**One-module breaker for household circuits, 6 A**

**Who and why**
Panel builders and electricians need a one-pole miniature circuit breaker that guards lighting circuits against overload and short circuit.

**Electrical**
- 230 V AC, 50 Hz, 6 A; clears a 6 kA fault (IEC 60898-1, curve C)
- At 30 °C, holds 6.8 A for an hour and trips within the hour at 8.7 A
- No instant trip at 30 A; instant trip by 60 A
- Opens on a fault even if the handle is held on
- Open contacts at least 4 mm apart
- At most 2 W lost at 6 A

**Fit**
- 35 × 7.5 mm hat rail (IEC 60715)
- Neighbours and comb busbar at 17.8 mm pitch; busbar pins 4 × 1.5 × 11.5 mm
- Cover plate with a 46 mm high window; shoulders behind it at most 44 mm from the rail face
- Height at most 100 mm
- Enclosure door 85 mm from the rail face; the handle must clear it in every position

**Use**
- Conductors from 0.75 to 25 mm², tightened to 2.5 N m with a size 2 cross bit or a flat blade
- Switched with one finger, under 20 N
- Comes off the rail without tools
- IP20; no touchable metal that can become live
- -25 to 45 °C; 10,000 operations
- Replaced, never repaired

**Business**
- 2,000,000 a year
- Factory cost under €1.50
- We are a moulding and press shop for wiring accessories. Our presses fold strip up to 2 mm thick. The assembly line loads pieces into an open housing from one side only.

# The design

**Seventeen point eight millimetres**

The busbar pitch limits the width to 17.8 mm. Walls of 1.4 mm a side leave 7.5 mm each side of the middle, 15.0 mm in all. A tub with a front lid would need a core 15 mm wide and some 60 mm deep, and every piece would have to go in endwise. I split the case along its middle plane instead. Everything then lies flat in the base and the cover closes over it, which is how our line loads. Six tubular rivets hold the halves. Since nobody repairs the unit, screws would only add cost.

The terminals take the two ends and the rail takes the back. The handle and contact mechanism fill the nose. The coil stands below the mechanism, the arc chamber lies behind the coil, and the thermal strip runs across the top.

**Opening while a finger holds the handle**

A rigid link from handle to contact is simplest, but a finger could then hold a fault closed. I put a latch between them. A U-shaped wire link pushes a pawl, whose toe bears on a latch. Carrier, latch and contact arm turn together on one 2 mm pin. Lift the latch, the pawl swings away and the carrier flies open, wherever the handle is.

The open gap is 4.9 mm. The carrier turns about 20 degrees to close; the contacts meet after 12, and the other 8 strain the contact spring. I expect play to eat all but 3.6 degrees. The spring then gives 13.5 N at 7 mm from the pin, so 13.5 × 7 / 23.4 = 4 N at the contact.

The crank is 6.4 mm long and stops 14 degrees past dead centre. There the link's 19 N acts on a lever of 2.0 mm, and 38 N mm holds the handle on against the 7 N mm of its return spring. The link never carries more than about 24 N. Even at the full crank radius that asks 24 × 6.4 / 13.4 = 11.5 N at the grip.

**Six kiloamperes do not wait**

A 6 kA fault can rise at √2 × 6,000 × 314, or 2.7 kA per millisecond. A coil that only lifts the latch leaves the contacts closed while the carrier gathers speed. So the plunger's striker lifts a slide that first turns the latch and then, from 2.2 mm of lift, hammers the arm open.

The plunger spring holds 0.58 N/mm × 3.6 mm = 2.1 N. With 30 turns I estimate a pull of 1.9 N at 30 A and over 4 N at 45 A. A single layer of ten turns would pull a ninth of that, too little to work a latch. Three layers of 1.12 mm wire measure 14.6 mm across, and the case has 15.0.

The loss limit sets the wire. Thirty turns of 34.6 mm make 1.04 m, or 18 milliohms. With 12 in the thermal strip that is 36 × 0.030 = 1.1 W, and joints, braid and terminals bring my estimate to 1.4 W. Wire of half the section would add about 0.5 W, even on its shorter turns, and leave almost no margin.

The arc starts between the arm and a silver alloy tip. The current loop drives it rearward onto two copper runners, which spread toward ten steel plates. Plates and runners leave 11 gaps of 1.0 to 1.1 mm. At roughly 30 V each they oppose the supply with 330 V, against its peak of 325 V. A toothed comb under the stack keeps the arcs from rejoining, and the gas leaves mainly through the underside, close to the rail and away from the operator.

**The slow trip**

The load current heats a bimetal strip 31.5 × 3 × 0.8 mm directly, which saves a heater. Its tip lifts the same slide. I estimate 2.25 mm of lift at 7.7 A, midway between hold and trip, and the latch needs all of it.

Strip and friction vary, so every unit is set under current after closing, by an M3 screw reached through the back. It bends a neck 2.4 mm wide in the upper terminal plate. That plate is brass, because the neck must spring; the lower one is copper. The upper plate's seat is 0.04 mm too tight on each side, to keep a tightened conductor from shifting the setting; trip currents are to be tested before and after tightening.

**Thick wire, thin wire, flat pin**

In a bored block with a 7 mm hole, an M5 tip leaves 1 mm beside it, and a 0.75 mm² wire, 1 mm thick, can hide there. I use a rising cage that draws the wire against a flat plate and opens 8 mm. At 2.5 N m the screw pulls about 2.5 / (0.2 × 0.005) = 2.5 kN. Our presses fold no more than 2 mm, so the cage ends overlap and the thread runs through both, giving five turns. Even with stiff corners the cage's back bends at 2,500 × 11 / 8 / 6 = 570 MPa, twice the yield of mild strip. Case-hardening is to carry that; its depth must still be worked out. A shutter pegged to each cage closes the entry behind it.

**On and off the rail**

A fixed hook takes the upper lip and a slider the lower, each reaching 1.8 mm. Pushing a bar 2.8 mm along the underside wedges the slider down 2.4 mm. The slider is acetal with its meander spring moulded on; a separate wire spring would be two million more pieces to make and place.

**Making it**

Base and cover are flame-retardant glass-filled polyamide. A thermoset would stand the arc better, but it cures more slowly and chips in thin walls, and the cost target decides. Handle, carrier, latch, slide, bobbin, striker and release bar are glass-filled PBT, which holds its size in damp air. Pawl and shutters are polyamide. Most walls are drafted; the thin plates of latch and pawl leave the mould without draft.

Terminal plates, runners and yoke are bent strip from progressive dies, the cages from a multi-slide, with inside radii of about half to one and a half thicknesses. The arm and splitter plates are blanked flat, and the plate holders are punched from vulcanised fibre. Screws, core and plunger are cold headed. Coil, springs and link are wound or bent from wire, and the contact tip is pressed and sintered. Pins, rivets and the calibration screw and nut are bought.

**Order of assembly**

Brazing and welding come first, outside the case: tip to fixed contact, coil to fixed contact and lower terminal, bimetal to runner and upper terminal, braid to bimetal and arm. Into the base go the pins, slide, magnetic release and carrier; then the thermal release with the arm, the adjuster and the arc stack; then springs, latch, pawl, handle and link; last the rail catch. The cover and rivets close it.

**Check against the brief**

- Height 90 mm of 100, nose 45 mm in the 46 mm window: met.
- Width 17.8 mm, shoulders 44 mm: on the limit as drawn, so not yet met. Nothing is left for moulding tolerance, and the 1.2 mm slot on a 1 mm rail lip lets the shoulders stand at 44.2 mm. Both sizes must come down.
- Door at 85 mm: met; the grip sweeps out to 73.3 mm.
- Rail: met; the recess is 35.4 mm at the seam. The catch does not clamp, so the unit can slide along the rail.
- Removal without tools: met; the slider clears the lip by 0.6 mm.
- Contact gap: met, 4.9 mm against 4.
- Opening with the handle held: provided by the latch; to be tested.
- Loss: 1.4 W estimated; to be tested.
- Handle force: about 12 N before friction; to be tested.
- Conductors and busbar pins: met on size for pins and rigid wire, with 8 mm of opening and an entry that passes 7.2 mm; stranded 25 mm² measures 6.6. Flexible 25 mm² can reach 7.8 mm, so the entry must widen. The screw heads have a cross and a slot for the two drivers; the 2.5 N m is to be tested on head and cage.
- IP20: the screw heads lie at least 3.6 mm deep, and I expect the test finger to enter 2.6; to be tested, wire entries included.
- No touchable live metal: each rivet stands in its own plastic tube; for the recessed live screws it rests on the IP20 test.
- Trip currents: to be tested. The strip is not compensated: 15 K more ambient lifts it about 0.33 mm, so at 45 °C it trips at some 8 % less current.
- 6 kA: to be tested, but not as drawn. IEC 60898-1 tests at 105 % voltage, a peak of 342 V against the arc's 330. The stack needs an eleventh plate, for 360 V, or the current must first be worked out to its zero.
- Temperature range and 10,000 operations: to be tested. The 3.6 degrees of overtravel leave 1.5 mm for contact wear.
- Cost: not costed; pieces and assembly must be priced against the €1.50 before release. Rivets, the one-piece slider, the directly heated strip and thermoplastic shells serve it.

design.py (build123d, millimetres) builds the pieces and their assembly, and ends with product, the parts list, where each made piece names the folder of its shop programs. Its other words: bodies: what moves as one, the first standing still; joins: how the copies of a body hold; joints: a tree, each at 0 in the pose drawn; after: joints that move first; stops: copies that meet at the end of a range; loops: pins that close a linkage; couples: gears, screws, belts and cables; followers: pushed along until they touch; springs: their two ends; order: each copy with the way it comes from, and how far; show: about six seconds of the product at work; stands: false if it is held, hung or bolted down; mounted: what a wall, door or bench holds; set: formed after fitting; bends: pressed aside as the other moves; limbs: a latch, tab or flap that bends as part of its piece; yearly: how many are made in a year; spec: the ratings, loads, sizes and flows of such a product; tools: tool points with their payload; harnesses: wires and cables with their ends, holds and runs, cut to length. Part 1 of 2:

FILE: design.py
"""One-pole miniature circuit breaker, C6, 6 kA, switched off."""
from math import acos, atan2, cos, degrees, hypot, radians, sin, sqrt

from build123d import *


# Points are (y, z) in the seam's plane; y = 0 is the rail's face. Levels are x, from the seam.
SIDE = Location(Plane.YZ)
DRAFT = 0.6
PLAY = 0.1

# Case
HALF, HEIGHT, WALL = 8.9, 90, 1.4
FLOOR, PAD, LEDGE, LIP, SLEEVE = HALF - WALL, 6.5, 4.5, 5, 2.2  # levels inside each half
FLARE = 0.3  # the seats of the strips widen by this toward their mouths
WEDGE = 0.04  # the upper plate's seat is so much too tight a side, as the bimetal's setting hangs on it
SHOULDER, NOSE, BACK = -44, -64.7, 6.3
NOSE_LOW, NOSE_HIGH, NOSE_SEAM = 22.5, 67.5, 4.1
RAIL_LOW, RAIL_HIGH, RAIL_SLOT, HOOK = 27.3, 62.7, 1.2, 1.8  # IEC 60715 hat rail 35 x 7.5
CHEEK_R = 9.3
RIVETS = [(-4, 78), (-40.5, 73.7), (-61.4, 64.2), (-3.6, 11), (-40.5, 16.3), (-25.8, 20)]
RIVET_D, RIVET_BORE, RIVET_SEAT, RIVET_SINK, TUBE_R, SLEEVE_R = 2.5, 2.8, 4.4, 1.3, 2.3, 3.2
PIN_D, PIN_L, PIN_BORE, PIN_PRESS, PIN_SLIP = 2, 16, 2.1, 1.98, 2.06  # the pins stand tight in the base; the cover slips over them
DOWEL, KEY_HOLE, OVAL_HOLE = (-8.3, 55.8), (-45, 65.3), (-5, 17.3)
CHANNEL_TOP, CLIP_GROOVE = 2.2, (69.2, 71.5)

# Terminals: pillar type for 0.75 to 25 mm2 and pin comb bars
TERMINALS = (8.5, 81.5)
POCKET = 4.7  # half the height of a cage's pocket
SCREW_D, PITCH, SCREW_L, HEAD_D, HEAD_H, CROWN_D, CROWN_H = 5, 0.8, 14, 9, 3.4, 6.6, 1
SCREW_HOLE, CROWN_HOLE = 7.5, 7  # the head lies 3.9 deep; the IEC 60529 finger enters 2.6
CROSS_L, CROSS_W, CROSS_DEPTH, CROSS_CONE, SLOT_W, SLOT_DEPTH = 5, 1.1, 2.5, (2.3, 3), 1.2, 1.4  # ISO 4757 size 2 bit, 1.2 blade
CAGE_T, CAGE_W, CAGE_HALF, CAGE_R, OPENING = 2, 9, 5.5, 1, 8  # case-hardened, for 2.5 kN at 2.5 N m
PLATE_Y, PLATE_T, PLATE_W = -22.1, 1.2, 8
SERRATIONS, SERRATION_L, SERRATION_W = (-2.6, 0, 2.6), 6, 0.6
PLATE_FRONT, PLATE_BACK = PLATE_Y - PLATE_T / 2, PLATE_Y + PLATE_T / 2
CAGE_FRONT, CAGE_BACK = PLATE_FRONT - CAGE_T / 2 - 0.3, PLATE_BACK + OPENING + CAGE_T / 2
CAGE_LAP, CAGE_MIDDLE = CAGE_FRONT - CAGE_T - 0.04, (CAGE_FRONT + CAGE_BACK) / 2
SHUTTER_T, SHUTTER_PEG = 1.1, 2.2
HEAD_Y, POCKET_BACK = PLATE_FRONT - SCREW_L, CAGE_BACK + CAGE_T / 2 + SHUTTER_T + 0.2
MOUTH = ((-24.7, 9.6), (-9.9, 9.6))  # front and rear edge of a wire entry: y, width
THROAT = ((PLATE_BACK - 0.4, 6.4), (PLATE_BACK + OPENING, 8))  # the plate's face stands proud of it; its sides hold the plate's edges

# Handle and toggle
HANDLE = (-59.5, 32)
DRUM_R, DRUM_HALF, STEM_T, GRIP_HALF = 8, 3.9, 4.4, 8.4
OFF_ANGLE, SWING, TIE_BAR_R = 210, 76, 11.5
CRANK_R, CRANK_ANGLE = 6.4, 137  # ends 14 degrees past dead centre: 38 N mm against the handle spring's 7
LINK_D, LINK_LEVEL, LINK_FOOT, LINK_BEND = 1.5, 6.5, 1, 2.5

# Contact mechanism, about the main pin
PIVOT, CARRIER_STOP = (-46, 54), -48
THROW, UNLATCH, PAWL_SWING = 18.5, 18, 83.4  # turn of the carrier that levels the paddle, of latch and of freed pawl
DEAD_CENTRE, PAWL_REACH = 61, 94.8  # the freed pawl swings furthest as the handle falls back through here
RESET = 15  # switched off, the pawl is drawn back so far from the catch, so that the latch always drops in
PAWL_PIN, EYE_R, EYE_ANGLE, STOP_POST = (-5.5, 5), 2.6, 189, (8.5, -2.7)
HUB_R, HUB_END, POST_R, PEG_R, CRANK_BOSS = 2.1, 6.3, 1.2, 0.8, 1.8
CARRIER_LOW, CARRIER_TOP, LATCH_LOW, LATCH_TOP = -3.8, 0.9, 1.1, 4
CATCH_R, CATCH_ANGLE, TAIL_W, PADDLE_DROP = 7, 207, 3.2, 10.65
TRIP_SLOT_R, TRIP_SLOT, TRIP_HOLE_ANGLE = 6.5, (-68, 37), -48
PAWL_PIN_L, PAWL_PIN_FOOT, ARM_T = 8, -2.7, 1.5
ARM_OUTLINE = [(-3.3, -3.3, 3.2), (2.2, -3.3, 2), (4.5, -1.5, 2), (20.5, -1.5, 1.5), (22.5, -3, 2), (26.5, -3, 2.5),
               (26.5, 3.5, 0.8), (24, 3.5, 0.8), (22, 2, 1.5), (7.9, 2, 0.3), (7.9, 3.1, 0.7), (6.1, 3.1, 0.7),
               (6.1, 2, 0.3), (3.6, 2, 1), (2, 3.3, 2), (-3.3, 3.3, 3.2)]
CONTACT_SEAT = (7, 2)
OPENING_R, OPENING_ANGLE, OPENING_LEVEL = 9, 230, -2  # the opening spring lies along the path of its seat
TIP, TIP_SIZE, TIP_T = (-22.8, 44.6), 4, 1.5  # 4.9 of gap, 3.9 N; 8 degrees of overtravel, 3.6 after play

# Magnetic release: its pull peaks at 1.9 N at 30 A, under the spring's 2.1, and at over 4 N at 45 A
COIL_Y, COIL_Z, COIL_WIRE, WIRE_PITCH, COIL_LAYERS, LAYER_TURNS = -34.6, 25, 1.12, 1.2, 3, 10
BOBBIN_R, BOBBIN_Z, COLLAR_R, COLLAR_T = 3.6, 20, 4.5, 1
COIL_L, COIL_R = (LAYER_TURNS + 1) * WIRE_PITCH, BOBBIN_R + PLAY + COIL_LAYERS * WIRE_PITCH
START_R, FINISH_R = BOBBIN_R + PLAY + WIRE_PITCH / 2, COIL_R - WIRE_PITCH / 2  # of the inner and the outer layer's lead
PLUNGER_D, PLUNGER_L, PLUNGER_Z, STROKE = 5, 10, 21, 3
CORE_D, CORE_L, CORE_HEAD_D, CORE_HEAD_H, CORE_BORE, CORE_POCKET_D, CORE_POCKET_L = 5.6, 6.2, 7.6, 0.8, 2.3, 3.2, 4
STRIKER_D, STRIKER_L, STRIKER_HEAD_D, STRIKER_HEAD_L = 2, 9.8, 3, 2.5
PLUNGER_TOP = PLUNGER_Z + PLUNGER_L
CORE_Z = PLUNGER_TOP + STROKE
CORE_TOP = CORE_Z + CORE_L + CORE_HEAD_H

# Thermal release: 12 milliohms heat the strip, whose tip rises 0.022 a kelvin, 2.25 at 7.7 A.
# Of that, with play, 0.25 is idle, 0.9 builds up the 1.6 N that the dry latch takes, and 1.1 draws the catch.
BIMETAL_FOOT, BIMETAL_L, BIMETAL_W, BIMETAL_T, BIMETAL_LAP, BIMETAL_BEND = (-6.6, 66.6), 31.5, 3, 0.8, 2.5, 5
SLIDE_W, SLIDE_LIFT, HAMMER_H = 3, STROKE - 0.2, 6.8  # from 2.2 the hammer knocks the arm open; then a hot strip has 4.7 of room
ADJUSTER_LEVEL, ADJUSTER_Z, ADJUSTER_D, ADJUSTER_L, NUT_Y, NUT_H, NUT_FLATS = -1.6, 72.4, 3, 6, 0.9, 4, 5.5
TAB_Y, PRESET = -5.1, 1.5  # the support is made so many degrees toward tripping early; the screw brings it back
NECK_W, NECK_Z, NECK_Y = 2.4, 75.7, -8.6  # a third of a turn bends this neck and lowers the strip's tip 0.45

# Arc chute
STACK, SPLITTERS, SPLITTER_PITCH, SPLITTER_T, SPLITTER_HALF = (-13.3, 28), 10, 1.8, 0.8, 5.5
SPLITTER_YS = [STACK[0] + (k - (SPLITTERS - 1) / 2) * SPLITTER_PITCH for k in range(SPLITTERS)]
COMB_LOW, COMB_TOP = 18.2, 19.35
HOLDER_L, HOLDER_H, HOLDER_T, HOLDER_R, TAB_L = 19, 12, 0.8, 0.5, 5
HOLDER_SLOT = (SPLITTER_T + PLAY, TAB_L + 2 * PLAY)
SPLITTER_SIDE = [(SPLITTER_HALF, -8.5, 0.6), (SPLITTER_HALF, -TAB_L / 2, 0), (7.1, -TAB_L / 2, 0.4), (7.1, TAB_L / 2, 0.4),
                 (SPLITTER_HALF, TAB_L / 2, 0), (SPLITTER_HALF, 7.5, 0.6), (3.2, 7.5, 0.6), (0.8, 2.5, 1), (0.8, -0.5, 0.7)]
SPLITTER_OUTLINE = SPLITTER_SIDE + [(-x, y, r) for x, y, r in reversed(SPLITTER_SIDE)]

# Rail slider and its release bar
SLIDER_HALF, SLIDER_WINDOW, SLIDER_FRONT, SLIDER_MID, SLIDER_BACK, RELEASE = 5.6, 4.2, 0.2, 1.7, 4.6, 2.4
MEANDER_T, MEANDER_HALF, MEANDER_PITCH, MEANDER_LEGS, MEANDER_TOP = 0.9, 3.4, 2.1, 7, 24.2
MEANDER_PRELOAD, ABUTMENT_Z, WING_TOP, WING_HALF = 0.5, 7.5, 24.5, 6.5
BAR_HALF, BAR_T, BAR_STROKE, WINDOW_HALF = 5.1, 2, 2.8, 4.1
TONGUE_FRONT, TONGUE_BACK, RAMP_Z, RAMP = -40, -4, 3.2, RELEASE / BAR_STROKE  # the ramps cross y = 0 at RAMP_Z

# Bent strips: centre line, thickness, width, inside radius
WELD_Y, ROOT_Y = COIL_Y + FINISH_R + COIL_WIRE / 2 + 0.5, BIMETAL_FOOT[0] - BIMETAL_LAP
UPPER_TERMINAL = ([(PLATE_Y, 87), (PLATE_Y, 73), (ROOT_Y - 0.3, 68), (TAB_Y, 68), (TAB_Y, 74)], PLATE_T, PLATE_W, 1.2)
LOWER_TERMINAL = ([(PLATE_Y, 3), (PLATE_Y, 15.4), (-29.5, 15.4)], PLATE_T, PLATE_W, 1.2)
FIXED_CONTACT = ([(WELD_Y, 39), (WELD_Y, 44.1), (-18.5, 44.1), (-18.5, 40), (-23.4, 36), (-23.4, 24)], 1, 5, 1)
ARC_RUNNER = ([(ROOT_Y, 66.1), (-4.8, 66.1), (-4.8, 62.7), (-16.5, 56), (-16.5, 51), (-3.2, 38.5), (-3.2, 18)], 1, 6.4, 1)
YOKE = ([(COIL_Y + 4.8, 23.5), (-42.7, 23.5), (-42.7, 39.7), (COIL_Y + 4.8, 39.7)], 1, 12, 1.5)
CAGE = ([(CAGE_HALF - 1.8, CAGE_FRONT), (-CAGE_HALF, CAGE_FRONT), (-CAGE_HALF, CAGE_BACK), (CAGE_HALF, CAGE_BACK),
         (CAGE_HALF, CAGE_LAP), (0.5 - CAGE_HALF, CAGE_LAP)], CAGE_T, CAGE_W, CAGE_R)

# Compression springs
CONTACT_SPRING = dict(wire=0.6, outer=4, active_coils=5, free_length=8.6, fitted_length=7)
OPENING_SPRING = dict(wire=0.4, outer=3.8, active_coils=9, free_length=16, fitted_length=12.3)
PLUNGER_SPRING = dict(wire=0.3, outer=2.9, active_coils=8, free_length=10.6, fitted_length=STROKE + CORE_POCKET_L)


def polar(radius, angle, centre=(0, 0)):
    return centre[0] + radius * cos(radians(angle)), centre[1] + radius * sin(radians(angle))


def bearing(point):
    return degrees(atan2(point[1], point[0]))


def on_pivot(point):
    return PIVOT[0] + point[0], PIVOT[1] + point[1]


def from_pawl_pin(radius, angle):
    return polar(radius, angle, (-PAWL_PIN[0], -PAWL_PIN[1]))


def torsion(wire, radius, turns, hand, level, *pegs):
    """Sizes of a torsion spring whose lower and upper leg bear on two pegs (centre, radius)."""
    angles, legs = [], []
    for (centre, peg_r), way in zip(pegs, (hand, -hand)):
        reach = radius + wire / 2 + peg_r - 0.03
        angles.append(bearing(centre) + way * degrees(acos(reach / hypot(*centre))))
        legs.append(sqrt(hypot(*centre) ** 2 - reach ** 2) + 0.8)
    return dict(wire=wire, radius=radius, pitch=wire + 0.1, hand=hand, level=level, legs=legs,
                start=angles[0], wrap=360 * turns + hand * (angles[1] - angles[0]) % 360)


CRANK, TIE_BAR = polar(CRANK_R, CRANK_ANGLE, HANDLE), polar(TIE_BAR_R, OFF_ANGLE)
TOE = from_pawl_pin(CATCH_R - PLAY / 2, CATCH_ANGLE)
LINK_EYE = polar(EYE_R, EYE_ANGLE + RESET, on_pivot(PAWL_PIN))
LINK_SPAN = Vector(LINK_EYE) - Vector(CRANK)
OPENING_SEAT = Location(polar(OPENING_R, OPENING_ANGLE), OPENING_ANGLE - 90)  # x runs along the spring
CASE_PEG, LATCH_PEG = (6, 2), polar(5.5, 228)
HANDLE_SPRING = torsion(0.4, 2.7, 8, -1, -5.9, (CASE_PEG, POST_R), (polar(CRANK_R, CRANK_ANGLE), CRANK_BOSS))
LATCH_SPRING = torsion(0.3, 2.6, 3, 1, 4.6, (STOP_POST, POST_R), (LATCH_PEG, PEG_R))


def profile(corners):
    """A polygon from corners (x, y) or (x, y, radius)."""
    with BuildSketch() as sketch:
        with BuildLine():
            Polyline([c[:2] for c in corners], close=True)
        make_face()
        for x, y, radius in [c for c in corners if c[2:] and c[2]]:
            fillet(sketch.vertices().sort_by_distance((x, y))[0], radius)
    return sketch.sketch


def patches(*boxes, discs=()):
    """Rectangles (x0, y0, x1, y1) and discs (centre, radius) as one sketch."""
    with BuildSketch() as sketch:
        for x0, y0, x1, y1 in boxes:
            with Locations(((x0 + x1) / 2, (y0 + y1) / 2)):
                Rectangle(abs(x1 - x0), abs(y1 - y0))
        for centre, radius in discs:
            with Locations(centre):
                Circle(radius)
    return sketch.sketch


def layer(sketch, start, end, mode=Mode.ADD, taper=DRAFT):
    """Extrudes a sketch from one level to another, narrowing by the draft."""
    solids, way = [], 1 if end > start else -1
    for face in sketch.faces():
        solid = Solid.extrude(Pos(0, 0, start) * face, (0, 0, end - start))
        walls = [f for f in solid.faces() if abs(f.normal_at().Z) < 0.5]
        solids.append(solid.draft(walls, Plane((0, 0, start), z_dir=(0, 0, way)), taper) if taper else solid)
    add(solids, mode=mode)


def strip(points, thickness, width, radius):
    with BuildPart() as part:
        with BuildLine() as path:
            FilletPolyline(points, radius=radius + thickness / 2)
        with BuildSketch(Plane(points[0], x_dir=(0, 0, 1), z_dir=Vector(points[1]) - Vector(points[0]))):
            Rectangle(width, thickness)
        sweep(path=path.wire())
    return part.part


def seat(points, thickness, width, radius, play=PLAY):
    """The slot that holds a bent strip by its edge; it flares toward the seam."""
    first, last = [Vector(end) + (Vector(end) - Vector(inner)).normalized() * play for end, inner in (points[:2], points[:-3:-1])]
    room = strip([first, *points[1:-1], last], thickness + 2 * play, width, radius - play)
    bottom = width / 2 + PLAY
    with BuildPart() as slot:
        outline = section(room, Plane.XY, mode=Mode.PRIVATE)
        layer(outline, bottom, -PLAY, taper=-degrees(atan2(FLARE, bottom)))
    return slot.part


def bent_wire(points, diameter, radius):
    with BuildPart() as part:
        with BuildLine() as path:
            FilletPolyline(points, radius=radius)
        with BuildSketch(Plane(points[0], z_dir=Vector(points[1]) - Vector(points[0]))):
            Circle(diameter / 2)
        sweep(path=path.wire())
    return part.part


def case_outline():
    with BuildSketch() as outline:
        add(profile([
            (SHOULDER, 0, 0.4), (BACK, 0, 1.5), (BACK, 19, 20), (1.5, RAIL_LOW), (0, RAIL_LOW), (0, RAIL_HIGH),
            (RAIL_SLOT, RAIL_HIGH), (RAIL_SLOT + 0.3, RAIL_HIGH - HOOK, 0.4), (BACK, RAIL_HIGH - HOOK, 1.5),
            (BACK, 70, 20), (3, HEIGHT, 0.4), (SHOULDER, HEIGHT, 0.8), (SHOULDER, NOSE_HIGH),
            (-56.5, NOSE_HIGH), (-56.8, NOSE_HIGH - 0.5), (-58.5, NOSE_HIGH), (NOSE, NOSE_HIGH, 1),
            (NOSE, NOSE_LOW, 1), (-58.5, NOSE_LOW), (-56.8, NOSE_LOW + 0.5), (-56.5, NOSE_LOW), (SHOULDER, NOSE_LOW)]))
        with Locations(HANDLE):
            Circle(CHEEK_R)
    return outline.sketch


def case_room():
    """The inside of the outer wall"""
    front, low, high = SHOULDER + WALL, TERMINALS[0] - POCKET, TERMINALS[1] + POCKET
    with BuildSketch() as room:
        add(profile([
            (front, low), (-WALL, low), (-WALL, RAIL_HIGH + WALL), (BACK - WALL, RAIL_HIGH + WALL), (BACK - WALL, 70),
            (1.8, HEIGHT - WALL), (-8.8, HEIGHT - WALL), (-8.8, high), (-26, high), (-26, HEIGHT - WALL),
            (front, HEIGHT - WALL), (front, 74), (front + 0.5, 74), (front + 0.5, NOSE_HIGH - WALL),
            (NOSE + WALL, NOSE_HIGH - WALL), (NOSE + WALL, NOSE_LOW + WALL), (SHOULDER + 0.5, NOSE_LOW + WALL),
            (front + 0.5, NOSE_LOW), (front + 0.5, 16), (front, 16)]))
        with Locations(HANDLE):
            Circle(CHEEK_R - WALL)
        fillet(room.vertices().sort_by_distance(CRANK)[0], 6.5)  # clears the link
    return room.sketch


def shoulder_bands(low, high, depth):
    """Seats for accessory clips, above the nose and mirrored below it."""
    return patches(*[(SHOULDER - 1, a, SHOULDER + depth, b) for a, b in ((low, high), (HEIGHT - high, HEIGHT - low))])


def handle_window():
    """Its edges stop the stem."""
    off, on = polar(STEM_T / 2, OFF_ANGLE + 90, HANDLE), polar(STEM_T / 2, OFF_ANGLE - SWING - 90, HANDLE)
    return patches(discs=[(HANDLE, DRUM_R + 0.3)]) + profile([on, polar(14, OFF_ANGLE - SWING, on), polar(14, OFF_ANGLE, off), off])


def case_openings():
    """What passes through the wall across the seam."""
    with BuildPart() as cutters:
        extrude(handle_window(), NOSE_SEAM, both=True)
        for diameter, end in ((SCREW_HOLE, SHOULDER + 2), (CROWN_HOLE, HEAD_Y), (SCREW_D + 0.5, HEAD_Y + 2)):
            with BuildSketch(Plane.YZ.offset(end)), Locations([(z, 0) for z in TERMINALS]):
                Circle(diameter / 2)
            extrude(amount=SHOULDER - 1 - end)
        for mouth, way in ((0, 1), (HEIGHT, -1)):  # funnelled wire entries
            for depth, edges in ((-0.1, MOUTH), (2.5, THROAT), (4, THROAT)):
                with BuildSketch(Plane.XZ.offset(-mouth - way * depth)):
                    add(profile([(y + s * abs(k) * PLAY, -s * k * width / 2) for s, (y, width) in zip((1, -1), edges) for k in (-1, 0, 1)]))
            loft(ruled=True)
        with Locations((-35, HEIGHT)):  # test probe hole
            Cylinder(2.4, 2 * WALL + 0.6, rotation=(90, 0, 0))
        channel = patches((SHOULDER - 1, -1, BACK + 1, CHANNEL_TOP))
        groove = patches((TONGUE_FRONT - PLAY, 0.9, TONGUE_BACK + BAR_STROKE + PLAY, CHANNEL_TOP))
        slider = patches((0, -1, BACK - WALL, RAIL_LOW + 1), (0, 17.3, BACK + 1, RAIL_LOW + 1))
        slider -= patches((2.9, ABUTMENT_Z - 1, BACK, ABUTMENT_Z))  # the meander spring stands on this rib
        wing = patches((0, -1, SLIDER_MID + 0.2, WING_TOP + PLAY))
        vent, hook_notch = patches((POCKET_BACK, 1, 1, 4.8)), patches((2.5, RAIL_HIGH - 3, BACK + 1, RAIL_HIGH))
        clip_seat = patches(*[(SHOULDER - 1, a, SHOULDER + 0.7, b) for a, b in ((NOSE_HIGH + PLAY, 73.5), (16.5, NOSE_LOW - 0.8))])
        for sketch, half in ((channel, BAR_HALF + 0.2), (groove, WING_HALF + 0.2), (slider, SLIDER_HALF + 0.2),
                             (wing, WING_HALF + 0.2), (vent, WINDOW_HALF), (hook_notch, 2.4), (clip_seat, 4.5)):
            layer(sketch, 0, half)
    return cutters.part


def case_half(sleeves=()):
    """What base and cover have in common, from the seam up to the side face."""
    ledge = HEAD_Y - HEAD_H + CROWN_H - 0.3
    with BuildPart() as half:
        layer(case_outline(), 0, HALF)
        with BuildSketch(mode=Mode.PRIVATE) as room:  # the ribs stay standing
            add(case_room())
            for z, way in zip(TERMINALS, (1, -1)):
                add(patches((-43, z + way * POCKET, POCKET_BACK + 1.2, z + way * (POCKET + 1.2)),  # terminal partition
                            (POCKET_BACK, z + way * 5, POCKET_BACK + 1.2, z - way * 3.1),  # stops the open cage
                            (ledge - 2, z + way * 5, ledge, z - way * 8),  # bears the screw head when it is backed off
                            (HEAD_Y + 0.2, z + way * 5, HEAD_Y + 1.3, z - way * 5),  # bears the driver's push
                            (-32, z - way * POCKET, -25, z - way * (POCKET + 1.1))), mode=Mode.SUBTRACT)
            add(patches((-44.5, 23, -43.3, 41.5), (CARRIER_STOP, 40.3, -39.5, 41.5),  # yoke seat
                        (CARRIER_STOP, 41, CARRIER_STOP + 1.2, 47),  # carrier stop
                        (-25.4, 42.2, -20.2, 43.8), (-25.4, 21, -24.1, 43),  # fixed contact seats
                        (-15.5, 52.2, -1, 53.4), (-5.4, 16.4, -1, COMB_TOP),  # runner seats
                        (COIL_Y - 2.5, BOBBIN_Z - 1.3, COIL_Y + 2.5, BOBBIN_Z - PLAY),  # bobbin seat
                        (-43, CORE_TOP + PLAY, COIL_Y - 2, CORE_TOP + 1.5),  # holds the core down
                        (TAB_Y + 0.8, 68.4, NUT_Y - NUT_H - PLAY, 77), (NUT_Y, 68.4, NUT_Y + 1.6, 76.4),  # nut pocket
                        (-4, 68.4, 5, ADJUSTER_Z - NUT_FLATS / 2 - PLAY), (-2, ADJUSTER_Z + NUT_FLATS / 2 + PLAY, 5, 76.4)), mode=Mode.SUBTRACT)
            # The arc chamber's roof, and the wall that keeps its exhaust off the lower terminal
            add(profile([(-20.9, 58.2), (-16, 58.2), (-13.1, 53.2), (-11.7, 53.2), (-15.3, 59.4), (-20.1, 59.4)]), mode=Mode.SUBTRACT)
            add(profile([(-24.2, COMB_TOP), (-24.8, 18.3), (-23.4, 18.3), (-20.8, 14.2), (-19.4, 14.2), (-21.3, 17.2), (-21.3, COMB_TOP)]),
                mode=Mode.SUBTRACT)
        layer(room.sketch, 0, FLOOR, Mode.SUBTRACT)
        layer(profile([(-25.4, 42.2), (-24.1, 43), (-26.2, 45), (-26.2, 48.4), (-19.2, 58.6), (-20.6, 58.6), (-27.4, 48.8), (-27.4, 44.4)]),
              FLOOR + PLAY, ARM_T / 2 + 0.5)  # screens the mechanism from the arc, but for the arm's slot
        layer(patches(*[(HEAD_Y + 1, z + s * 3.5, POCKET_BACK, z + s * 5) for z in TERMINALS for s in (-1, 1)]),
              FLOOR + PLAY, CAGE_HALF + CAGE_T / 2 + 0.3)  # cage rails; they brace the partitions against the torque
        layer(patches((-32.6, 21.6, -27.6, 23.8), (-43, 21.6, -39.5, 23.3), (-32.6, 39.4, -28.4, 41.6),  # yoke ledges
                      (-3.7, 23, -1, 33), (-24.5, 27, -22.9, 29), (-22, COMB_LOW, -5, COMB_TOP), (-21, 35.65, -6, 36.7)),  # arc chute frame
              FLOOR + PLAY, LEDGE)
        layer(patches(*[(COIL_Y + s * (SLIDE_W / 2 + 0.2), z, COIL_Y + s * (SLIDE_W / 2 + 1.2), z + 7)
                        for s in (-1, 1) for z in (41.2, 66.5)]), FLOOR + PLAY, LEDGE)  # trip slide guides
        layer(patches((-23, 23, -3, 24), (-23, 32, -3, 33),
                      discs=[*[(r, 3.1) for r in (*RIVETS, DOWEL)], (KEY_HOLE, 1.9), (PIVOT, 2.4), (HANDLE, 2.4)]),
              FLOOR + PLAY, PAD)
        if sleeves:
            layer(patches(discs=[(place, SLEEVE_R) for place in sleeves]), FLOOR + PLAY, SLEEVE)
        # Runner and bimetal support have room to follow the calibration screw
        add([seat(UPPER_TERMINAL[0][:3], *UPPER_TERMINAL[1:], play=-WEDGE), seat(*LOWER_TERMINAL), seat(*FIXED_CONTACT),
             seat(*ARC_RUNNER, play=0.25), seat(*YOKE)], mode=Mode.SUBTRACT)
        layer(patches((PLATE_Y - 1.6, NECK_Z - 1.2, PLATE_Y + 1.6, NECK_Z)),
              FLOOR + PLAY, NECK_W / 2 + 0.6)  # under the upper plate's shoulders
        add(case_openings(), mode=Mode.SUBTRACT)
        layer(patches((-36, 2.5, -9.5, 87.5)), HALF, HALF - PLAY, Mode.SUBTRACT)  # label field
        with Locations([(*r, HALF) for r in RIVETS]):
            CounterBoreHole(RIVET_BORE / 2 - 0.05, RIVET_SEAT / 2, RIVET_SINK)
        with Locations((*KEY_HOLE, HALF)):  # locates an accessory
            Hole(0.9, RIVET_SINK)
        with BuildSketch(Plane.XY.offset(HALF)):  # an accessory's trip pin reaches the latch here
            SlotArc(CenterArc(PIVOT, TRIP_SLOT_R, *TRIP_SLOT, mode=Mode.PRIVATE), 2)
        extrude(amount=-WALL, mode=Mode.SUBTRACT)
        layer(shoulder_bands(*CLIP_GROOVE, 0.65), HALF, 4, Mode.SUBTRACT)
        layer(patches((-70, 25, -66.8, 31.5)), HALF, HALF - 2, Mode.SUBTRACT)  # notch and pin hole for a handle lock
        layer(patches(discs=[((-67.5, 30.7), 0.5)]), HALF - 2, HALF - 3, Mode.SUBTRACT)
    return half.part


def seam_tongues(play=0):
    """Tubes round rivets and dowel, and lips in front of the rail and behind both roots of the nose: they enter the cover and lengthen the creepage"""
    lips = patches((-2.1, 20, -1.2, 66), (-42.1, 65.6, -41.2, 72.2))
    lips += profile([(-42.1, 17.8), (-41.2, 17.8), (-41.2, 22.3), (-43.3, 24.4), (-43.3, 31), (-44.5, 31), (-44.5, 24.3), (-42.1, 21.9)])
    return (patches(discs=[(r, TUBE_R + play) for r in (*RIVETS, DOWEL)]),
            offset(lips, play, kind=Kind.INTERSECTION) if play else lips)


def exhaust_comb(first):
    """Teeth under every second gap of the stack; those of base and cover alternate, so that the arcs can't rejoin"""
    return patches(*[(y, COMB_LOW + PLAY, y + SPLITTER_PITCH, COMB_TOP - PLAY) for y in SPLITTER_YS[first:-1:2]])


def edge_notch(z, way):
    """A catch for a terminal cover, in the front edge beside a screw."""
    layer(patches((SHOULDER + 1, z - 2, SHOULDER + 2.8, z + 2)), way * (FLOOR + PLAY), way * 5.9)
    layer(profile([(SHOULDER - 1, z - 1), (SHOULDER + 1.8, z - 1, 0.9), (SHOULDER + 1.8, z + 1, 0.9), (SHOULDER - 1, z + 1)]),
          way * HALF, way * (HALF - 2), Mode.SUBTRACT)


def foot_vents(*heights):
    """Notches in the seam, behind the rail slider."""
    with BuildPart() as vents:
        with BuildSketch(Plane.YZ.offset(BACK)), Locations([(z, 0) for z in heights]):
            SlotOverall(3, 2, rotation=90)
        extrude(amount=-WALL - 0.05)
    return vents.part


def make_base():
    tubes, lips = seam_tongues()
    cup = Pos(PIVOT) * OPENING_SEAT * Pos(OPENING_SPRING["fitted_length"], 0)
    with BuildPart() as base:
        add(case_half().mirror(Plane.XY))
        layer(tubes, -PAD, PAD, taper=0.5)
        chamfer(base.edges().group_by(Axis.Z)[-1], 0.3)
        layer(patches((-2.3, 19, -1.2, 66.1), (DOWEL[0] - 2, 52.8, DOWEL[0] + 2, DOWEL[1])), -FLOOR, 0)
        layer(lips, 0, -FLOOR - PLAY, taper=-DRAFT)
        layer(lips, 0, LIP, taper=0.5)
        layer((case_outline() - case_room() - handle_window()) & patches((-66, 39, SHOULDER - 0.3, 70)), 0, NOSE_SEAM)  # the seam steps over at the nose
        layer(exhaust_comb(0), -FLOOR, 0)
        layer(patches(discs=[(Vector(HANDLE) + CASE_PEG, POST_R)]), -FLOOR, -NOSE_SEAM)  # handle spring peg
        layer(cup * (patches((-1.5, -3.1, 1.3, 3.1)) - patches((-2, -2, -PLAY / 2, 2))), -FLOOR, 0.4)  # opening spring's cup
        layer(cup * patches((-1.3, -2.5, 0.5, 2.5)), -FLOOR, OPENING_LEVEL - 2)
        layer(patches(discs=[(DOWEL, PIN_BORE / 2 + PLAY)]), PAD, -PAD, Mode.SUBTRACT, taper=0.5)
        with Locations(PIVOT, HANDLE, DOWEL):
            Cylinder(PIN_PRESS / 2, PIN_L, mode=Mode.SUBTRACT)
        for mouth in (-HALF, HALF):
            layer(patches(discs=[(r, RIVET_BORE / 2) for r in RIVETS]), mouth, 0, Mode.SUBTRACT)
        add(adjuster_slots(), mode=Mode.SUBTRACT)
        add(foot_vents(7.1, 11.6), mode=Mode.SUBTRACT)
        edge_notch(TERMINALS[0], -1)
        layer(patches(discs=[((-54.6, 26.6), 2.2)]), -HALF, 0.5 - HALF, Mode.SUBTRACT)
    return base.part


def adjuster_slots():
    """The calibration screw's bed, and the slot for its key in the back."""
    with BuildPart() as slots:
        for start, end, depth, width in ((TAB_Y, 3, 1.65 - ADJUSTER_LEVEL, 3.3), (3.3, BACK + 1, 4.7, 3.2)):
            with BuildSketch(Plane.YZ.offset(start)), Locations((ADJUSTER_Z, 0)):
                SlotOverall(2 * depth, width, rotation=90)
            extrude(amount=end - start)
    return slots.part


def make_cover():
    tubes, lips = seam_tongues(PLAY)
    with BuildPart() as cover:
        add(case_half(sleeves=[place for place in (*RIVETS, DOWEL) if place[0] > SHOULDER]))  # round the tubes near live metal
        layer(tubes, 0, PAD, Mode.SUBTRACT)
        layer(lips, 0, LIP + 0.2, Mode.SUBTRACT)
        layer(exhaust_comb(1), FLOOR, 0)
        with Locations([Location((*pin, PAD), (180, 0, 0)) for pin in (PIVOT, HANDLE, DOWEL)]):
            CounterSinkHole(PIN_SLIP / 2, 1.4, PIN_L / 2 + PLAY / 2 - PAD, 90)
        layer(patches((-66, 39, -55, 70), (-66, 60, SHOULDER - 0.2, 70)), 0, NOSE_SEAM, Mode.SUBTRACT)
        layer(patches((SHOULDER, NOSE_HIGH + 0.2, SHOULDER + 2, NOSE_HIGH + 1.2)), 0, NOSE_SEAM, Mode.SUBTRACT)  # clip slit; a lip closes it
        add(foot_vents(9.4, 13.9), mode=Mode.SUBTRACT)
        edge_notch(TERMINALS[1], 1)
        layer(patches(discs=[((-58.5, 56.3), 3.6), ((-9.7, 56), 3.6), ((-49, 35), 2.2)]), HALF, HALF - 0.5, Mode.SUBTRACT)
        layer(patches(discs=[((-58, 56), 1.6), (DOWEL, 0.6)]), HALF, FLOOR, Mode.SUBTRACT)
        layer(patches(discs=[(OVAL_HOLE, 3)]), FLOOR, PAD)
        with BuildSketch(Plane.XY.offset(HALF)), Locations(OVAL_HOLE):  # locates an accessory
            SlotOverall(4, 2.8, rotation=125)
        extrude(amount=-RIVET_SINK, mode=Mode.SUBTRACT)
    return cover.part


def make_handle():
    stem = Rot(0, 0, OFF_ANGLE)
    with BuildPart() as handle:
        layer(patches(discs=[((0, 0), DRUM_R)]) + stem * patches((0, -STEM_T / 2, 11, STEM_T / 2)), 0, DRUM_HALF)
        layer(stem * profile([(9.6, -1.7, 0.6), (11.2, -2.9, 1.5), (13.4, -2.3, 1), (13.4, 2.3, 1), (11.2, 2.9, 1.5), (9.6, 1.7, 0.6)]),
              0, GRIP_HALF)
        for across, half in ((-1.1, 6.5), (0, 5), (1.1, 3.5)):  # ribs on the grip
            layer(stem * patches(discs=[((13.35, across), 0.45)]), 0, half)
        with BuildSketch(mode=Mode.PRIVATE) as pocket:
            Circle(DRUM_R - WALL)
            with Locations(polar(CRANK_R + 1, CRANK_ANGLE)):
                SlotCenterToCenter(2, 2 * CRANK_BOSS, rotation=CRANK_ANGLE, mode=Mode.SUBTRACT)
        layer(pocket.sketch, DRUM_HALF, 1, Mode.SUBTRACT)
        layer(patches(discs=[((0, 0), HUB_R)]), 0, HUB_END)
        mirror(about=Plane.XY)
        layer(patches(discs=[(TIE_BAR, 1.2)]), GRIP_HALF, 2 - GRIP_HALF, Mode.SUBTRACT)  # tie bar socket; it cores the grip
        Hole(PIN_BORE / 2)
        with Locations((*polar(CRANK_R, CRANK_ANGLE), DRUM_HALF)):
            Hole((LINK_D + PLAY) / 2, DRUM_HALF - LINK_FOOT + PLAY)
    return handle.part


def link_path():
    span = LINK_SPAN.length
    return [(0, 0, LINK_FOOT), (0, 0, LINK_LEVEL), (span, 0, LINK_LEVEL), (span, 0, LINK_FOOT)]


def make_link():
    return bent_wire(link_path(), LINK_D, LINK_BEND)


def make_carrier():
    spring_y, roof = CONTACT_SEAT[0], CONTACT_SEAT[1] + CONTACT_SPRING["fitted_length"]
    with BuildPart() as carrier:
        layer(profile([(*polar(OPENING_R - 2.6, OPENING_ANGLE), 0.6), (*polar(OPENING_R + 2.2, OPENING_ANGLE), 0.4), (-5.2, -10.2, 0.4),
                       (-2, -10.2, 0.4), (-2, -4, 1), (9.8, -4, 1), (9.8, 0.5, 1), (4.6, 0.5, 1),
                       (4.6, roof), (9, roof), (9, roof + 2, 0.4), (0, roof + 2, 2), (-8, 7, 2), (-8, 3, 2), (-5, -2, 2)]),
              -CARRIER_TOP, CARRIER_LOW)
        layer(OPENING_SEAT * patches((-1, -0.8, 1.8, 0.8)), -CARRIER_TOP, 2 * OPENING_LEVEL + CARRIER_TOP)  # spring seats and spigots
        layer(OPENING_SEAT * patches((-2, -1.6, 0, 1.6)), -CARRIER_TOP, 0.4)
        layer(patches((2.4, 4.2, 4.6, roof + 1.6), (2.4, roof, 9, roof + 1.6), (spring_y - 0.7, roof - 0.8, spring_y + 0.7, roof),
                      discs=[(PAWL_PIN, 2.3)]), -CARRIER_TOP, CARRIER_TOP)
        layer(patches(discs=[(STOP_POST, POST_R)]), -CARRIER_TOP, 5.4)
        layer(patches(discs=[((0, 0), HUB_R)]), CARRIER_LOW, -HUB_END)
        Hole(PIN_BORE / 2)
        with Locations((*PAWL_PIN, PAWL_PIN_FOOT)):  # moulded in
            add(make_pawl_pin(), mode=Mode.SUBTRACT)
    return carrier.part


def make_pawl():
    """About its pin. Pushed, its toe bears on the catch; pulled, its back bears on the latch's hub."""
    toe = [from_pawl_pin(CATCH_R - PLAY, CATCH_ANGLE - 10), TOE, from_pawl_pin(CATCH_R - 1.8, CATCH_ANGLE)]
    with BuildPart() as pawl:
        with BuildSketch(Plane.XY.offset(LATCH_LOW)):
            add(profile([*toe, (2.4, 2.3, 1.5), (-5.4, 1.9, 2), (-5.1, -2.2, 1.5), (-2.2, -3.5, 2)]))
        extrude(amount=LATCH_TOP - LATCH_LOW)
        layer(patches(discs=[((0, 0), 1.9)]), LATCH_TOP, FLOOR - 0.2)  # the cover keeps this hub down
        layer(Rot(0, 0, 55) * patches((-3, -3, 0, 3)), LATCH_TOP, FLOOR, Mode.SUBTRACT, taper=-DRAFT)  # clears the link, tripped too
        Hole(PIN_BORE / 2)
        with Locations(polar(EYE_R, EYE_ANGLE)):
            Hole((LINK_D + PLAY) / 2)
    return pawl.part


def make_latch():
    tail = bearing(STOP_POST) - 90 + degrees(acos((TAIL_W / 2 + POST_R) / hypot(*STOP_POST))) - UNLATCH
    centre = polar(hypot(*PAWL_PIN), bearing(PAWL_PIN) - 9)  # 0.75 of catch; the spring holds it home, whatever the play
    spoke = Rot(0, 0, CATCH_ANGLE) * profile([(0, 0), (9, 0), (9, 2.4, 1), (0, 3.6, 0.8)])
    with BuildPart() as latch:
        with BuildSketch(mode=Mode.PRIVATE) as outline:
            SlotArc(CenterArc(centre, 9.4, 182, 75, mode=Mode.PRIVATE), 1.8)  # the freed pawl slides along this sickle
            Circle(CATCH_R, mode=Mode.SUBTRACT)  # the catch is concentric, so load doesn't turn the latch
            add(spoke - patches(discs=[(PAWL_PIN, hypot(*TOE) + 0.02)]))
            add(Rot(0, 0, tail) * patches((0, -TAIL_W / 2, 10.5, TAIL_W / 2)))
            add(Rot(0, 0, THROW) * patches((1.5, -PADDLE_DROP, 13, 2.4 - PADDLE_DROP)))  # paddle
            Circle(2.6)
            with Locations(polar(TRIP_SLOT_R, TRIP_HOLE_ANGLE)):
                Circle(1.5)
        layer(outline.sketch, LATCH_LOW, LATCH_TOP, taper=0)
        layer(patches(discs=[((0, 0), HUB_R)]), LATCH_TOP, HUB_END)
        layer(patches(discs=[((0, 0), 2.5)]), LATCH_LOW, CARRIER_TOP)  # steadies the contact arm
        layer(patches(discs=[(LATCH_PEG, PEG_R)]), LATCH_TOP, 6.9)
        Hole(PIN_BORE / 2)
        with Locations(polar(TRIP_SLOT_R, TRIP_HOLE_ANGLE)):  # takes an accessory's trip pin
            Hole(0.7)
    return latch.part


def make_contact_arm():
    with BuildPart() as arm:
        extrude(profile(ARM_OUTLINE), ARM_T / 2, both=True)
        Hole(PIN_BORE / 2)
    return arm.part


def make_contact_tip():
    with BuildPart() as tip:
        with BuildSketch():
            RectangleRounded(TIP_SIZE, TIP_SIZE, 0.5)
        extrude(amount=TIP_T)
    return tip.part


def make_fixed_contact():
    return strip(*FIXED_CONTACT)


def make_arc_runner():
    return strip(*ARC_RUNNER)


def terminal(sizes, height):
    with BuildPart() as plate:
        add(strip(*sizes))
        with Locations([(PLATE_BACK, height + step) for step in SERRATIONS]):  # they bite the conductor
            Box(0.4, SERRATION_W, SERRATION_L, mode=Mode.SUBTRACT)
    return plate.part


def make_upper_terminal():
    with BuildPart() as plate:
        add(terminal(UPPER_TERMINAL, TERMINALS[1]))
        for way in (-1, 1):
            layer(patches((PLATE_FRONT - 1, 60, NECK_Y, NECK_Z)), way * NECK_W / 2, way * PLATE_W, Mode.SUBTRACT, taper=0)
    return plate.part


def make_lower_terminal():
    return terminal(LOWER_TERMINAL, TERMINALS[0])


def make_cage():
    with BuildPart() as cage:
        add(strip(*CAGE))
        with Locations((0, CAGE_FRONT)):  # five turns of M5 through the lap; the multi-slide folds no thicker strip
            Cylinder(SCREW_D / 2, 4 * CAGE_T, rotation=(90, 0, 0), mode=Mode.SUBTRACT)
        with Locations((-CAGE_HALF, CAGE_MIDDLE)):  # for the shutter's peg
            Cylinder(SHUTTER_PEG / 2, 2 * CAGE_T, rotation=(0, 90, 0), mode=Mode.SUBTRACT)
    return cage.part


def make_shutter():
    """Rides on the cage and closes the wire entry behind it; the side of the case keeps its peg in"""
    back, flank, edge = CAGE_BACK + CAGE_T / 2, CAGE_HALF + CAGE_T / 2, CAGE_W / 2
    with BuildPart() as shutter:
        layer(profile([(CAGE_MIDDLE - 2.5, -3.2, 2), (back + SHUTTER_T, -3.2), (back + SHUTTER_T, 3.2), (CAGE_MIDDLE - 2.5, 3.2, 2)]),
              -flank, 0.2 - FLOOR)
        layer(patches((back, -edge, back + SHUTTER_T, edge)), -flank, flank)
        layer(patches((back, edge - SHUTTER_T, back + OPENING - CAGE_T + 0.2, edge)), -flank, 4.5)  # blade
        layer(patches(discs=[((CAGE_MIDDLE, 0), SHUTTER_PEG / 2 + 0.04)]), -flank, CAGE_T - 0.2 - flank, taper=0)
    return shutter.part


def screw_blank(shank=SCREW_D):
    rim, (foot, mouth) = HEAD_H - CROWN_H, CROSS_CONE
    with BuildPart() as blank:
        with BuildSketch(Plane.XZ):
            add(profile([(0, -SCREW_L), (shank / 2, -SCREW_L), (shank / 2, -1.3), (SCREW_D / 2, -PITCH), (SCREW_D / 2, 0, 0.2),
                         (HEAD_D / 2, 0, 0.3), (HEAD_D / 2, rim, 0.3), (CROWN_D / 2, rim, 0.2), (CROWN_D / 2, HEAD_H, 0.6),
                         (mouth / 2, HEAD_H), (foot / 2, HEAD_H - CROSS_DEPTH), (0, HEAD_H - CROSS_DEPTH - 0.4)]))
        revolve(axis=Axis.Z)
    return blank.part


def make_terminal_screw():
    with BuildPart() as screw:
        add(screw_blank())
        with BuildSketch(Plane.XY.offset(HEAD_H)):  # the wings round the recess's cone end square
            Rectangle(CROSS_L, CROSS_W)
            Rectangle(CROSS_W, CROSS_L)
        extrude(amount=-CROSS_DEPTH, mode=Mode.SUBTRACT)
        with Locations((0, 0, HEAD_H)):
            Box(HEAD_D, SLOT_W, 2 * SLOT_DEPTH, mode=Mode.SUBTRACT)
    return screw.part


def make_yoke():
    with BuildPart() as yoke:
        add(strip(*YOKE))
        with BuildSketch(Plane.XZ.offset(-COIL_Z)), Locations((COIL_Y + 5, 0)):  # fork round the bobbin
            SlotCenterToCenter(10, 2 * (BOBBIN_R + PLAY))
        extrude(amount=3, mode=Mode.SUBTRACT)
        with Locations((COIL_Y, CORE_TOP)):
            Cylinder(CORE_D / 2 + PLAY, 6, rotation=(90, 0, 0), mode=Mode.SUBTRACT)
    return yoke.part


def make_bobbin():
    foot, top = BOBBIN_Z - COIL_Z, CORE_Z + CORE_L - YOKE[1] - COIL_Z
    with BuildPart() as bobbin:
        with BuildSketch(Plane.XY.offset(foot)):
            Circle(BOBBIN_R)
        extrude(amount=top - foot)
        with BuildSketch(Plane.XY.offset(-2)):  # collar under the yoke's fork
            Circle(COLLAR_R)
            with Locations((0, BOBBIN_R + 0.95)):  # the flat lets the coil's lead pass
                Rectangle(2 * COLLAR_R, 2, mode=Mode.SUBTRACT)
        extrude(amount=-COLLAR_T)
        layer(patches(discs=[((0, 0), PLUNGER_D / 2 + 0.24)]), top, PLUNGER_Z - COIL_Z, Mode.SUBTRACT, taper=0.5)
        with Locations((0, 0, top)):
            Hole(CORE_D / 2 - 0.03, top + COIL_Z - CORE_Z + 0.2)  # the core's knurl bites in here
    return bobbin.part


def make_coil():
    lap = LOWER_TERMINAL[0][-1][1] + (PLATE_T + COIL_WIRE) / 2 - COIL_Z
    with BuildPart() as coil:
        with BuildSketch():
            Circle(COIL_R)
            Circle(BOBBIN_R + PLAY, mode=Mode.SUBTRACT)
        extrude(amount=COIL_L)
        with BuildSketch(Plane.XY.offset(COIL_L)), Locations((0, FINISH_R)):  # the third layer ends at the fixed contact
            Circle(COIL_WIRE / 2)
        extrude(amount=4.4)
        add(bent_wire([(0, START_R, 0), (0, START_R, lap), (0, START_R + 5.5, lap)], COIL_WIRE, 2))  # the first starts at the lower terminal
    return coil.part


def core_blank():
    with BuildPart() as core:
        with BuildSketch(Plane.XZ):
            add(profile([(CORE_POCKET_D / 2, 0), (CORE_D / 2, 0, 0.2), (CORE_D / 2, CORE_L), (CORE_HEAD_D / 2, CORE_L, 0.2),
                         (CORE_HEAD_D / 2, CORE_L + CORE_HEAD_H, 0.2), (0, CORE_L + CORE_HEAD_H),
                         (0, CORE_L), (CORE_BORE / 2, CORE_L), (CORE_BORE / 2, CORE_POCKET_L), (CORE_POCKET_D / 2, CORE_POCKET_L)]))
        revolve(axis=Axis.Z)
    return core.part


def make_core():
    with BuildPart() as core:
        add(core_blank())
        Hole(CORE_BORE / 2)
    return core.part


def make_plunger():
    with BuildPart() as plunger:
        with BuildSketch():
            Circle(PLUNGER_D / 2)
        extrude(amount=PLUNGER_L)
        fillet(plunger.edges().filter_by(GeomType.CIRCLE), 0.3)
        with Locations((0, 0, PLUNGER_L)):
            Hole((STRIKER_HEAD_D + PLAY) / 2, STRIKER_HEAD_L)  # the spring keeps the striker's head in here
    return plunger.part


def make_striker():
    with BuildPart() as striker:
        with BuildSketch(Plane.XZ):
            add(profile([(0, -STRIKER_HEAD_L), (STRIKER_HEAD_D / 2, -STRIKER_HEAD_L, 0.3), (STRIKER_HEAD_D / 2, 0),
                         (STRIKER_D / 2, 0), (STRIKER_D / 2, STRIKER_L, 0.6), (0, STRIKER_L)]))
        revolve(axis=Axis.Z)
    return striker.part


BIMETAL_OUTLINE = [(s * BIMETAL_W / 2, y, 0.4) for s, y in ((1, -BIMETAL_L), (1, 0), (-1, 0), (-1, -BIMETAL_L))]


def make_bimetal():
    with BuildPart() as bimetal:
        extrude(profile(BIMETAL_OUTLINE), BIMETAL_T, dir=(0, 0, 1))
    return bimetal.part


def make_trip_slide():
    hook, half, face = BIMETAL_FOOT[1] + BIMETAL_T - CORE_TOP, SLIDE_W / 2, CARRIER_LOW - 0.5
    tip = BIMETAL_FOOT[0] - BIMETAL_L - COIL_Y
    with BuildPart() as slide:
        layer(patches((-half, 0, half, hook + 1.8)), face, 0.2 - FLOOR)
        layer(profile([(-half, 0), (half, 0), (half, 1), (0.4, 2), (-0.4, 2), (-half, 1)]), face, FLOOR - 0.2)  # its crest lifts the paddle, in line with the striker
        layer(profile([(-0.9, 1), (0.9, 1), (0.9, HAMMER_H, 0.8), (-0.9, HAMMER_H, 0.8)]), face, 0.6)  # hammer
        layer(patches((-half, hook + 0.3, half, hook + 1.8)), face, FLOOR - 0.2)
        layer(profile([(tip, hook), (0, hook), (0, hook + 1.7), (-half, hook + 1.7), (tip, hook + 0.9)]), face, 1.8)  # over the bimetal's tip
    return slide.part


def splitter_blank():
    with BuildPart() as plate:
        extrude(profile(SPLITTER_OUTLINE), SPLITTER_T / 2, both=True)
    return plate.part


def make_splitter_plate():
    grip = SPLITTER_HALF + HOLDER_T
    with BuildPart() as plate:
        add(splitter_blank())
        Box(2 * grip, HOLDER_L, SPLITTER_T, mode=Mode.INTERSECT)
        with GridLocations(2 * grip + 0.5, 0, 2, 1):  # the tabs, staked over the holders
            Box(0.5, TAB_L, 1.3)
    return plate.part


def make_plate_holder():
    with BuildPart() as holder:
        with BuildSketch():
            RectangleRounded(HOLDER_L, HOLDER_H, HOLDER_R)
            with GridLocations(SPLITTER_PITCH, 0, SPLITTERS, 1):
                Rectangle(*HOLDER_SLOT, mode=Mode.SUBTRACT)
        extrude(amount=HOLDER_T / 2, both=True)
    return holder.part


def make_rail_slider():
    """Seen from behind; the levels are y."""
    foot, step, catch = RELEASE + 0.2, ABUTMENT_Z + RELEASE, RAIL_LOW + HOOK
    sill = RAMP_Z + RAMP * SLIDER_MID
    with BuildPart() as slider:
        with BuildSketch(Plane.ZY):
            add(profile([(SLIDER_FRONT, foot), (2.6, foot), (2.6, step), (SLIDER_BACK, step), (SLIDER_BACK, 27, 1),
                         (SLIDER_MID, catch), (RAIL_SLOT, catch), (RAIL_SLOT, RAIL_LOW), (SLIDER_FRONT, RAIL_LOW)]))
        extrude(amount=SLIDER_HALF, both=True)
        with BuildSketch(Plane.ZY):  # window; its sill is the ramp that the release bar presses on
            add(profile([(0, RAMP_Z), (SLIDER_MID, sill), (5, sill), (5, 25.6), (0, 25.6)]))
        extrude(amount=SLIDER_WINDOW, both=True, mode=Mode.SUBTRACT)
        layer(patches((-3.3, 27.2, 3.3, 28.5)), SLIDER_BACK, 2.2, Mode.SUBTRACT)
        layer(patches(*[(s * SLIDER_WINDOW, foot, s * WING_HALF, WING_TOP) for s in (-1, 1)]),
              SLIDER_MID, SLIDER_FRONT, taper=0)  # wings, down past the ramp
        points = [(0, 26), (0, MEANDER_TOP)]
        for leg in range(MEANDER_LEGS):
            points += [((-1) ** leg * MEANDER_HALF, MEANDER_TOP - (leg + k) * MEANDER_PITCH) for k in (0, 1)]
        points += [(0, points[-1][1]), (0, ABUTMENT_Z - MEANDER_PRELOAD)]
        with Locations((0, 0, (SLIDER_MID + SLIDER_BACK) / 2)):  # meander spring
            add(strip(points, MEANDER_T, SLIDER_BACK - SLIDER_MID, 0.55))
    return slider.part

def make_release_bar():
    with BuildPart() as bar:
        layer(patches((-BAR_HALF, SHOULDER, BAR_HALF, -BAR_STROKE)), BAR_T, 0)
        layer(patches((-WING_HALF, TONGUE_FRONT, WING_HALF, TONGUE_BACK)), BAR_T, 1.1)  # tongues
        with BuildSketch(Plane.YZ):  # wedge that draws the slider down
            add(profile([(-RAMP_Z / RAMP, 0), (0.8, RAMP_Z + 0.8 * RAMP), (0.8, 4.5), (-2.8, 4.5), (-4.5, BAR_T), (-4.5, 0)]))
        extrude(amount=3, both=True)
        layer(patches(*[(-WINDOW_HALF, a, WINDOW_HALF, b) for a, b in ((-40, -30), (-26.5, -12), (POCKET_BACK, -4.8))]),
              0, BAR_T, Mode.SUBTRACT)  # windows for a fingertip, the wire and the arc's gas
        with Locations((0, SHOULDER, BAR_T)):  # nick for a blade
            Box(1.4, 2, 2, mode=Mode.SUBTRACT)
    return bar.part


def coil_spring(wire, outer, fitted_length, **_):
    with BuildPart() as spring:
        with BuildSketch():
            Circle(outer / 2)
            Circle(outer / 2 - wire, mode=Mode.SUBTRACT)
        extrude(amount=fitted_length)
    return spring.part


def make_contact_spring():
    return coil_spring(**CONTACT_SPRING)


def make_opening_spring():
    return coil_spring(**OPENING_SPRING)


def make_plunger_spring():
    return coil_spring(**PLUNGER_SPRING)


def torsion_path(radius, pitch, hand, level, legs, start, wrap, **_):
    with BuildLine() as path:
        coils = Helix(pitch, pitch * wrap / 360, radius, lefthand=hand < 0, mode=Mode.PRIVATE)
        Line(coils @ 0 - (coils % 0) * legs[0], coils @ 0)
        add([coils.trim(k / 10, (k + 1) / 10) for k in range(10)])
        Line(coils @ 1, coils @ 1 + (coils % 1) * legs[1])
    return Location((0, 0, level), start) * path.wire()


def torsion_spring(sizes):
    path = torsion_path(**sizes)
    with BuildPart() as spring:
        with BuildSketch(Plane(path @ 0, z_dir=path % 0)):
            Circle(sizes["wire"] / 2)
        sweep(path=path)
    return spring.part


def make_handle_spring():
    return torsion_spring(HANDLE_SPRING)


def make_latch_spring():
    return torsion_spring(LATCH_SPRING)


def make_pin(length=PIN_L):
    with BuildPart() as pin:
        with BuildSketch():
            Circle(PIN_D / 2)
        extrude(amount=length)
        chamfer(pin.edges().filter_by(GeomType.CIRCLE), 0.2)
    return pin.part


def make_pawl_pin():
    return make_pin(PAWL_PIN_L)


def make_rivet():
    """DIN 7340 tubular rivet, ordered to length, as set."""
    grip, bore = HALF - RIVET_SINK, RIVET_D / 2 - 0.3
    with BuildPart() as rivet:
        with BuildSketch(Plane.XZ):
            add(profile([(bore, 0), (RIVET_D / 2, 0), (RIVET_D / 2, grip), (1.9, grip), (1.9, grip + 0.4, 0.2), (bore, grip + 0.4, 0.4)]))
        revolve(axis=Axis.Z)
        mirror(about=Plane.XY)
    return rivet.part


def make_calibration_screw():
    with BuildPart() as screw:
        with BuildSketch():
            Circle(ADJUSTER_D / 2)
        extrude(amount=-ADJUSTER_L)
        chamfer(screw.edges().sort_by(Axis.Z)[0], 0.3)
        with BuildSketch():
            RegularPolygon(0.75, 6, major_radius=False)
        extrude(amount=-2, mode=Mode.SUBTRACT)
    return screw.part


def make_calibration_nut():
    with BuildPart() as nut:
        with BuildSketch():
            RegularPolygon(NUT_FLATS / 2, 6, major_radius=False)
        extrude(amount=2.4)
        with BuildSketch():  # collar round the locking ring
            Circle(2.6)
        extrude(amount=NUT_H)
        Hole(ADJUSTER_D / 2)
    return nut.part


def side(point=(0, 0), level=0, turn=0):
    return SIDE * Location((*point, level), turn)
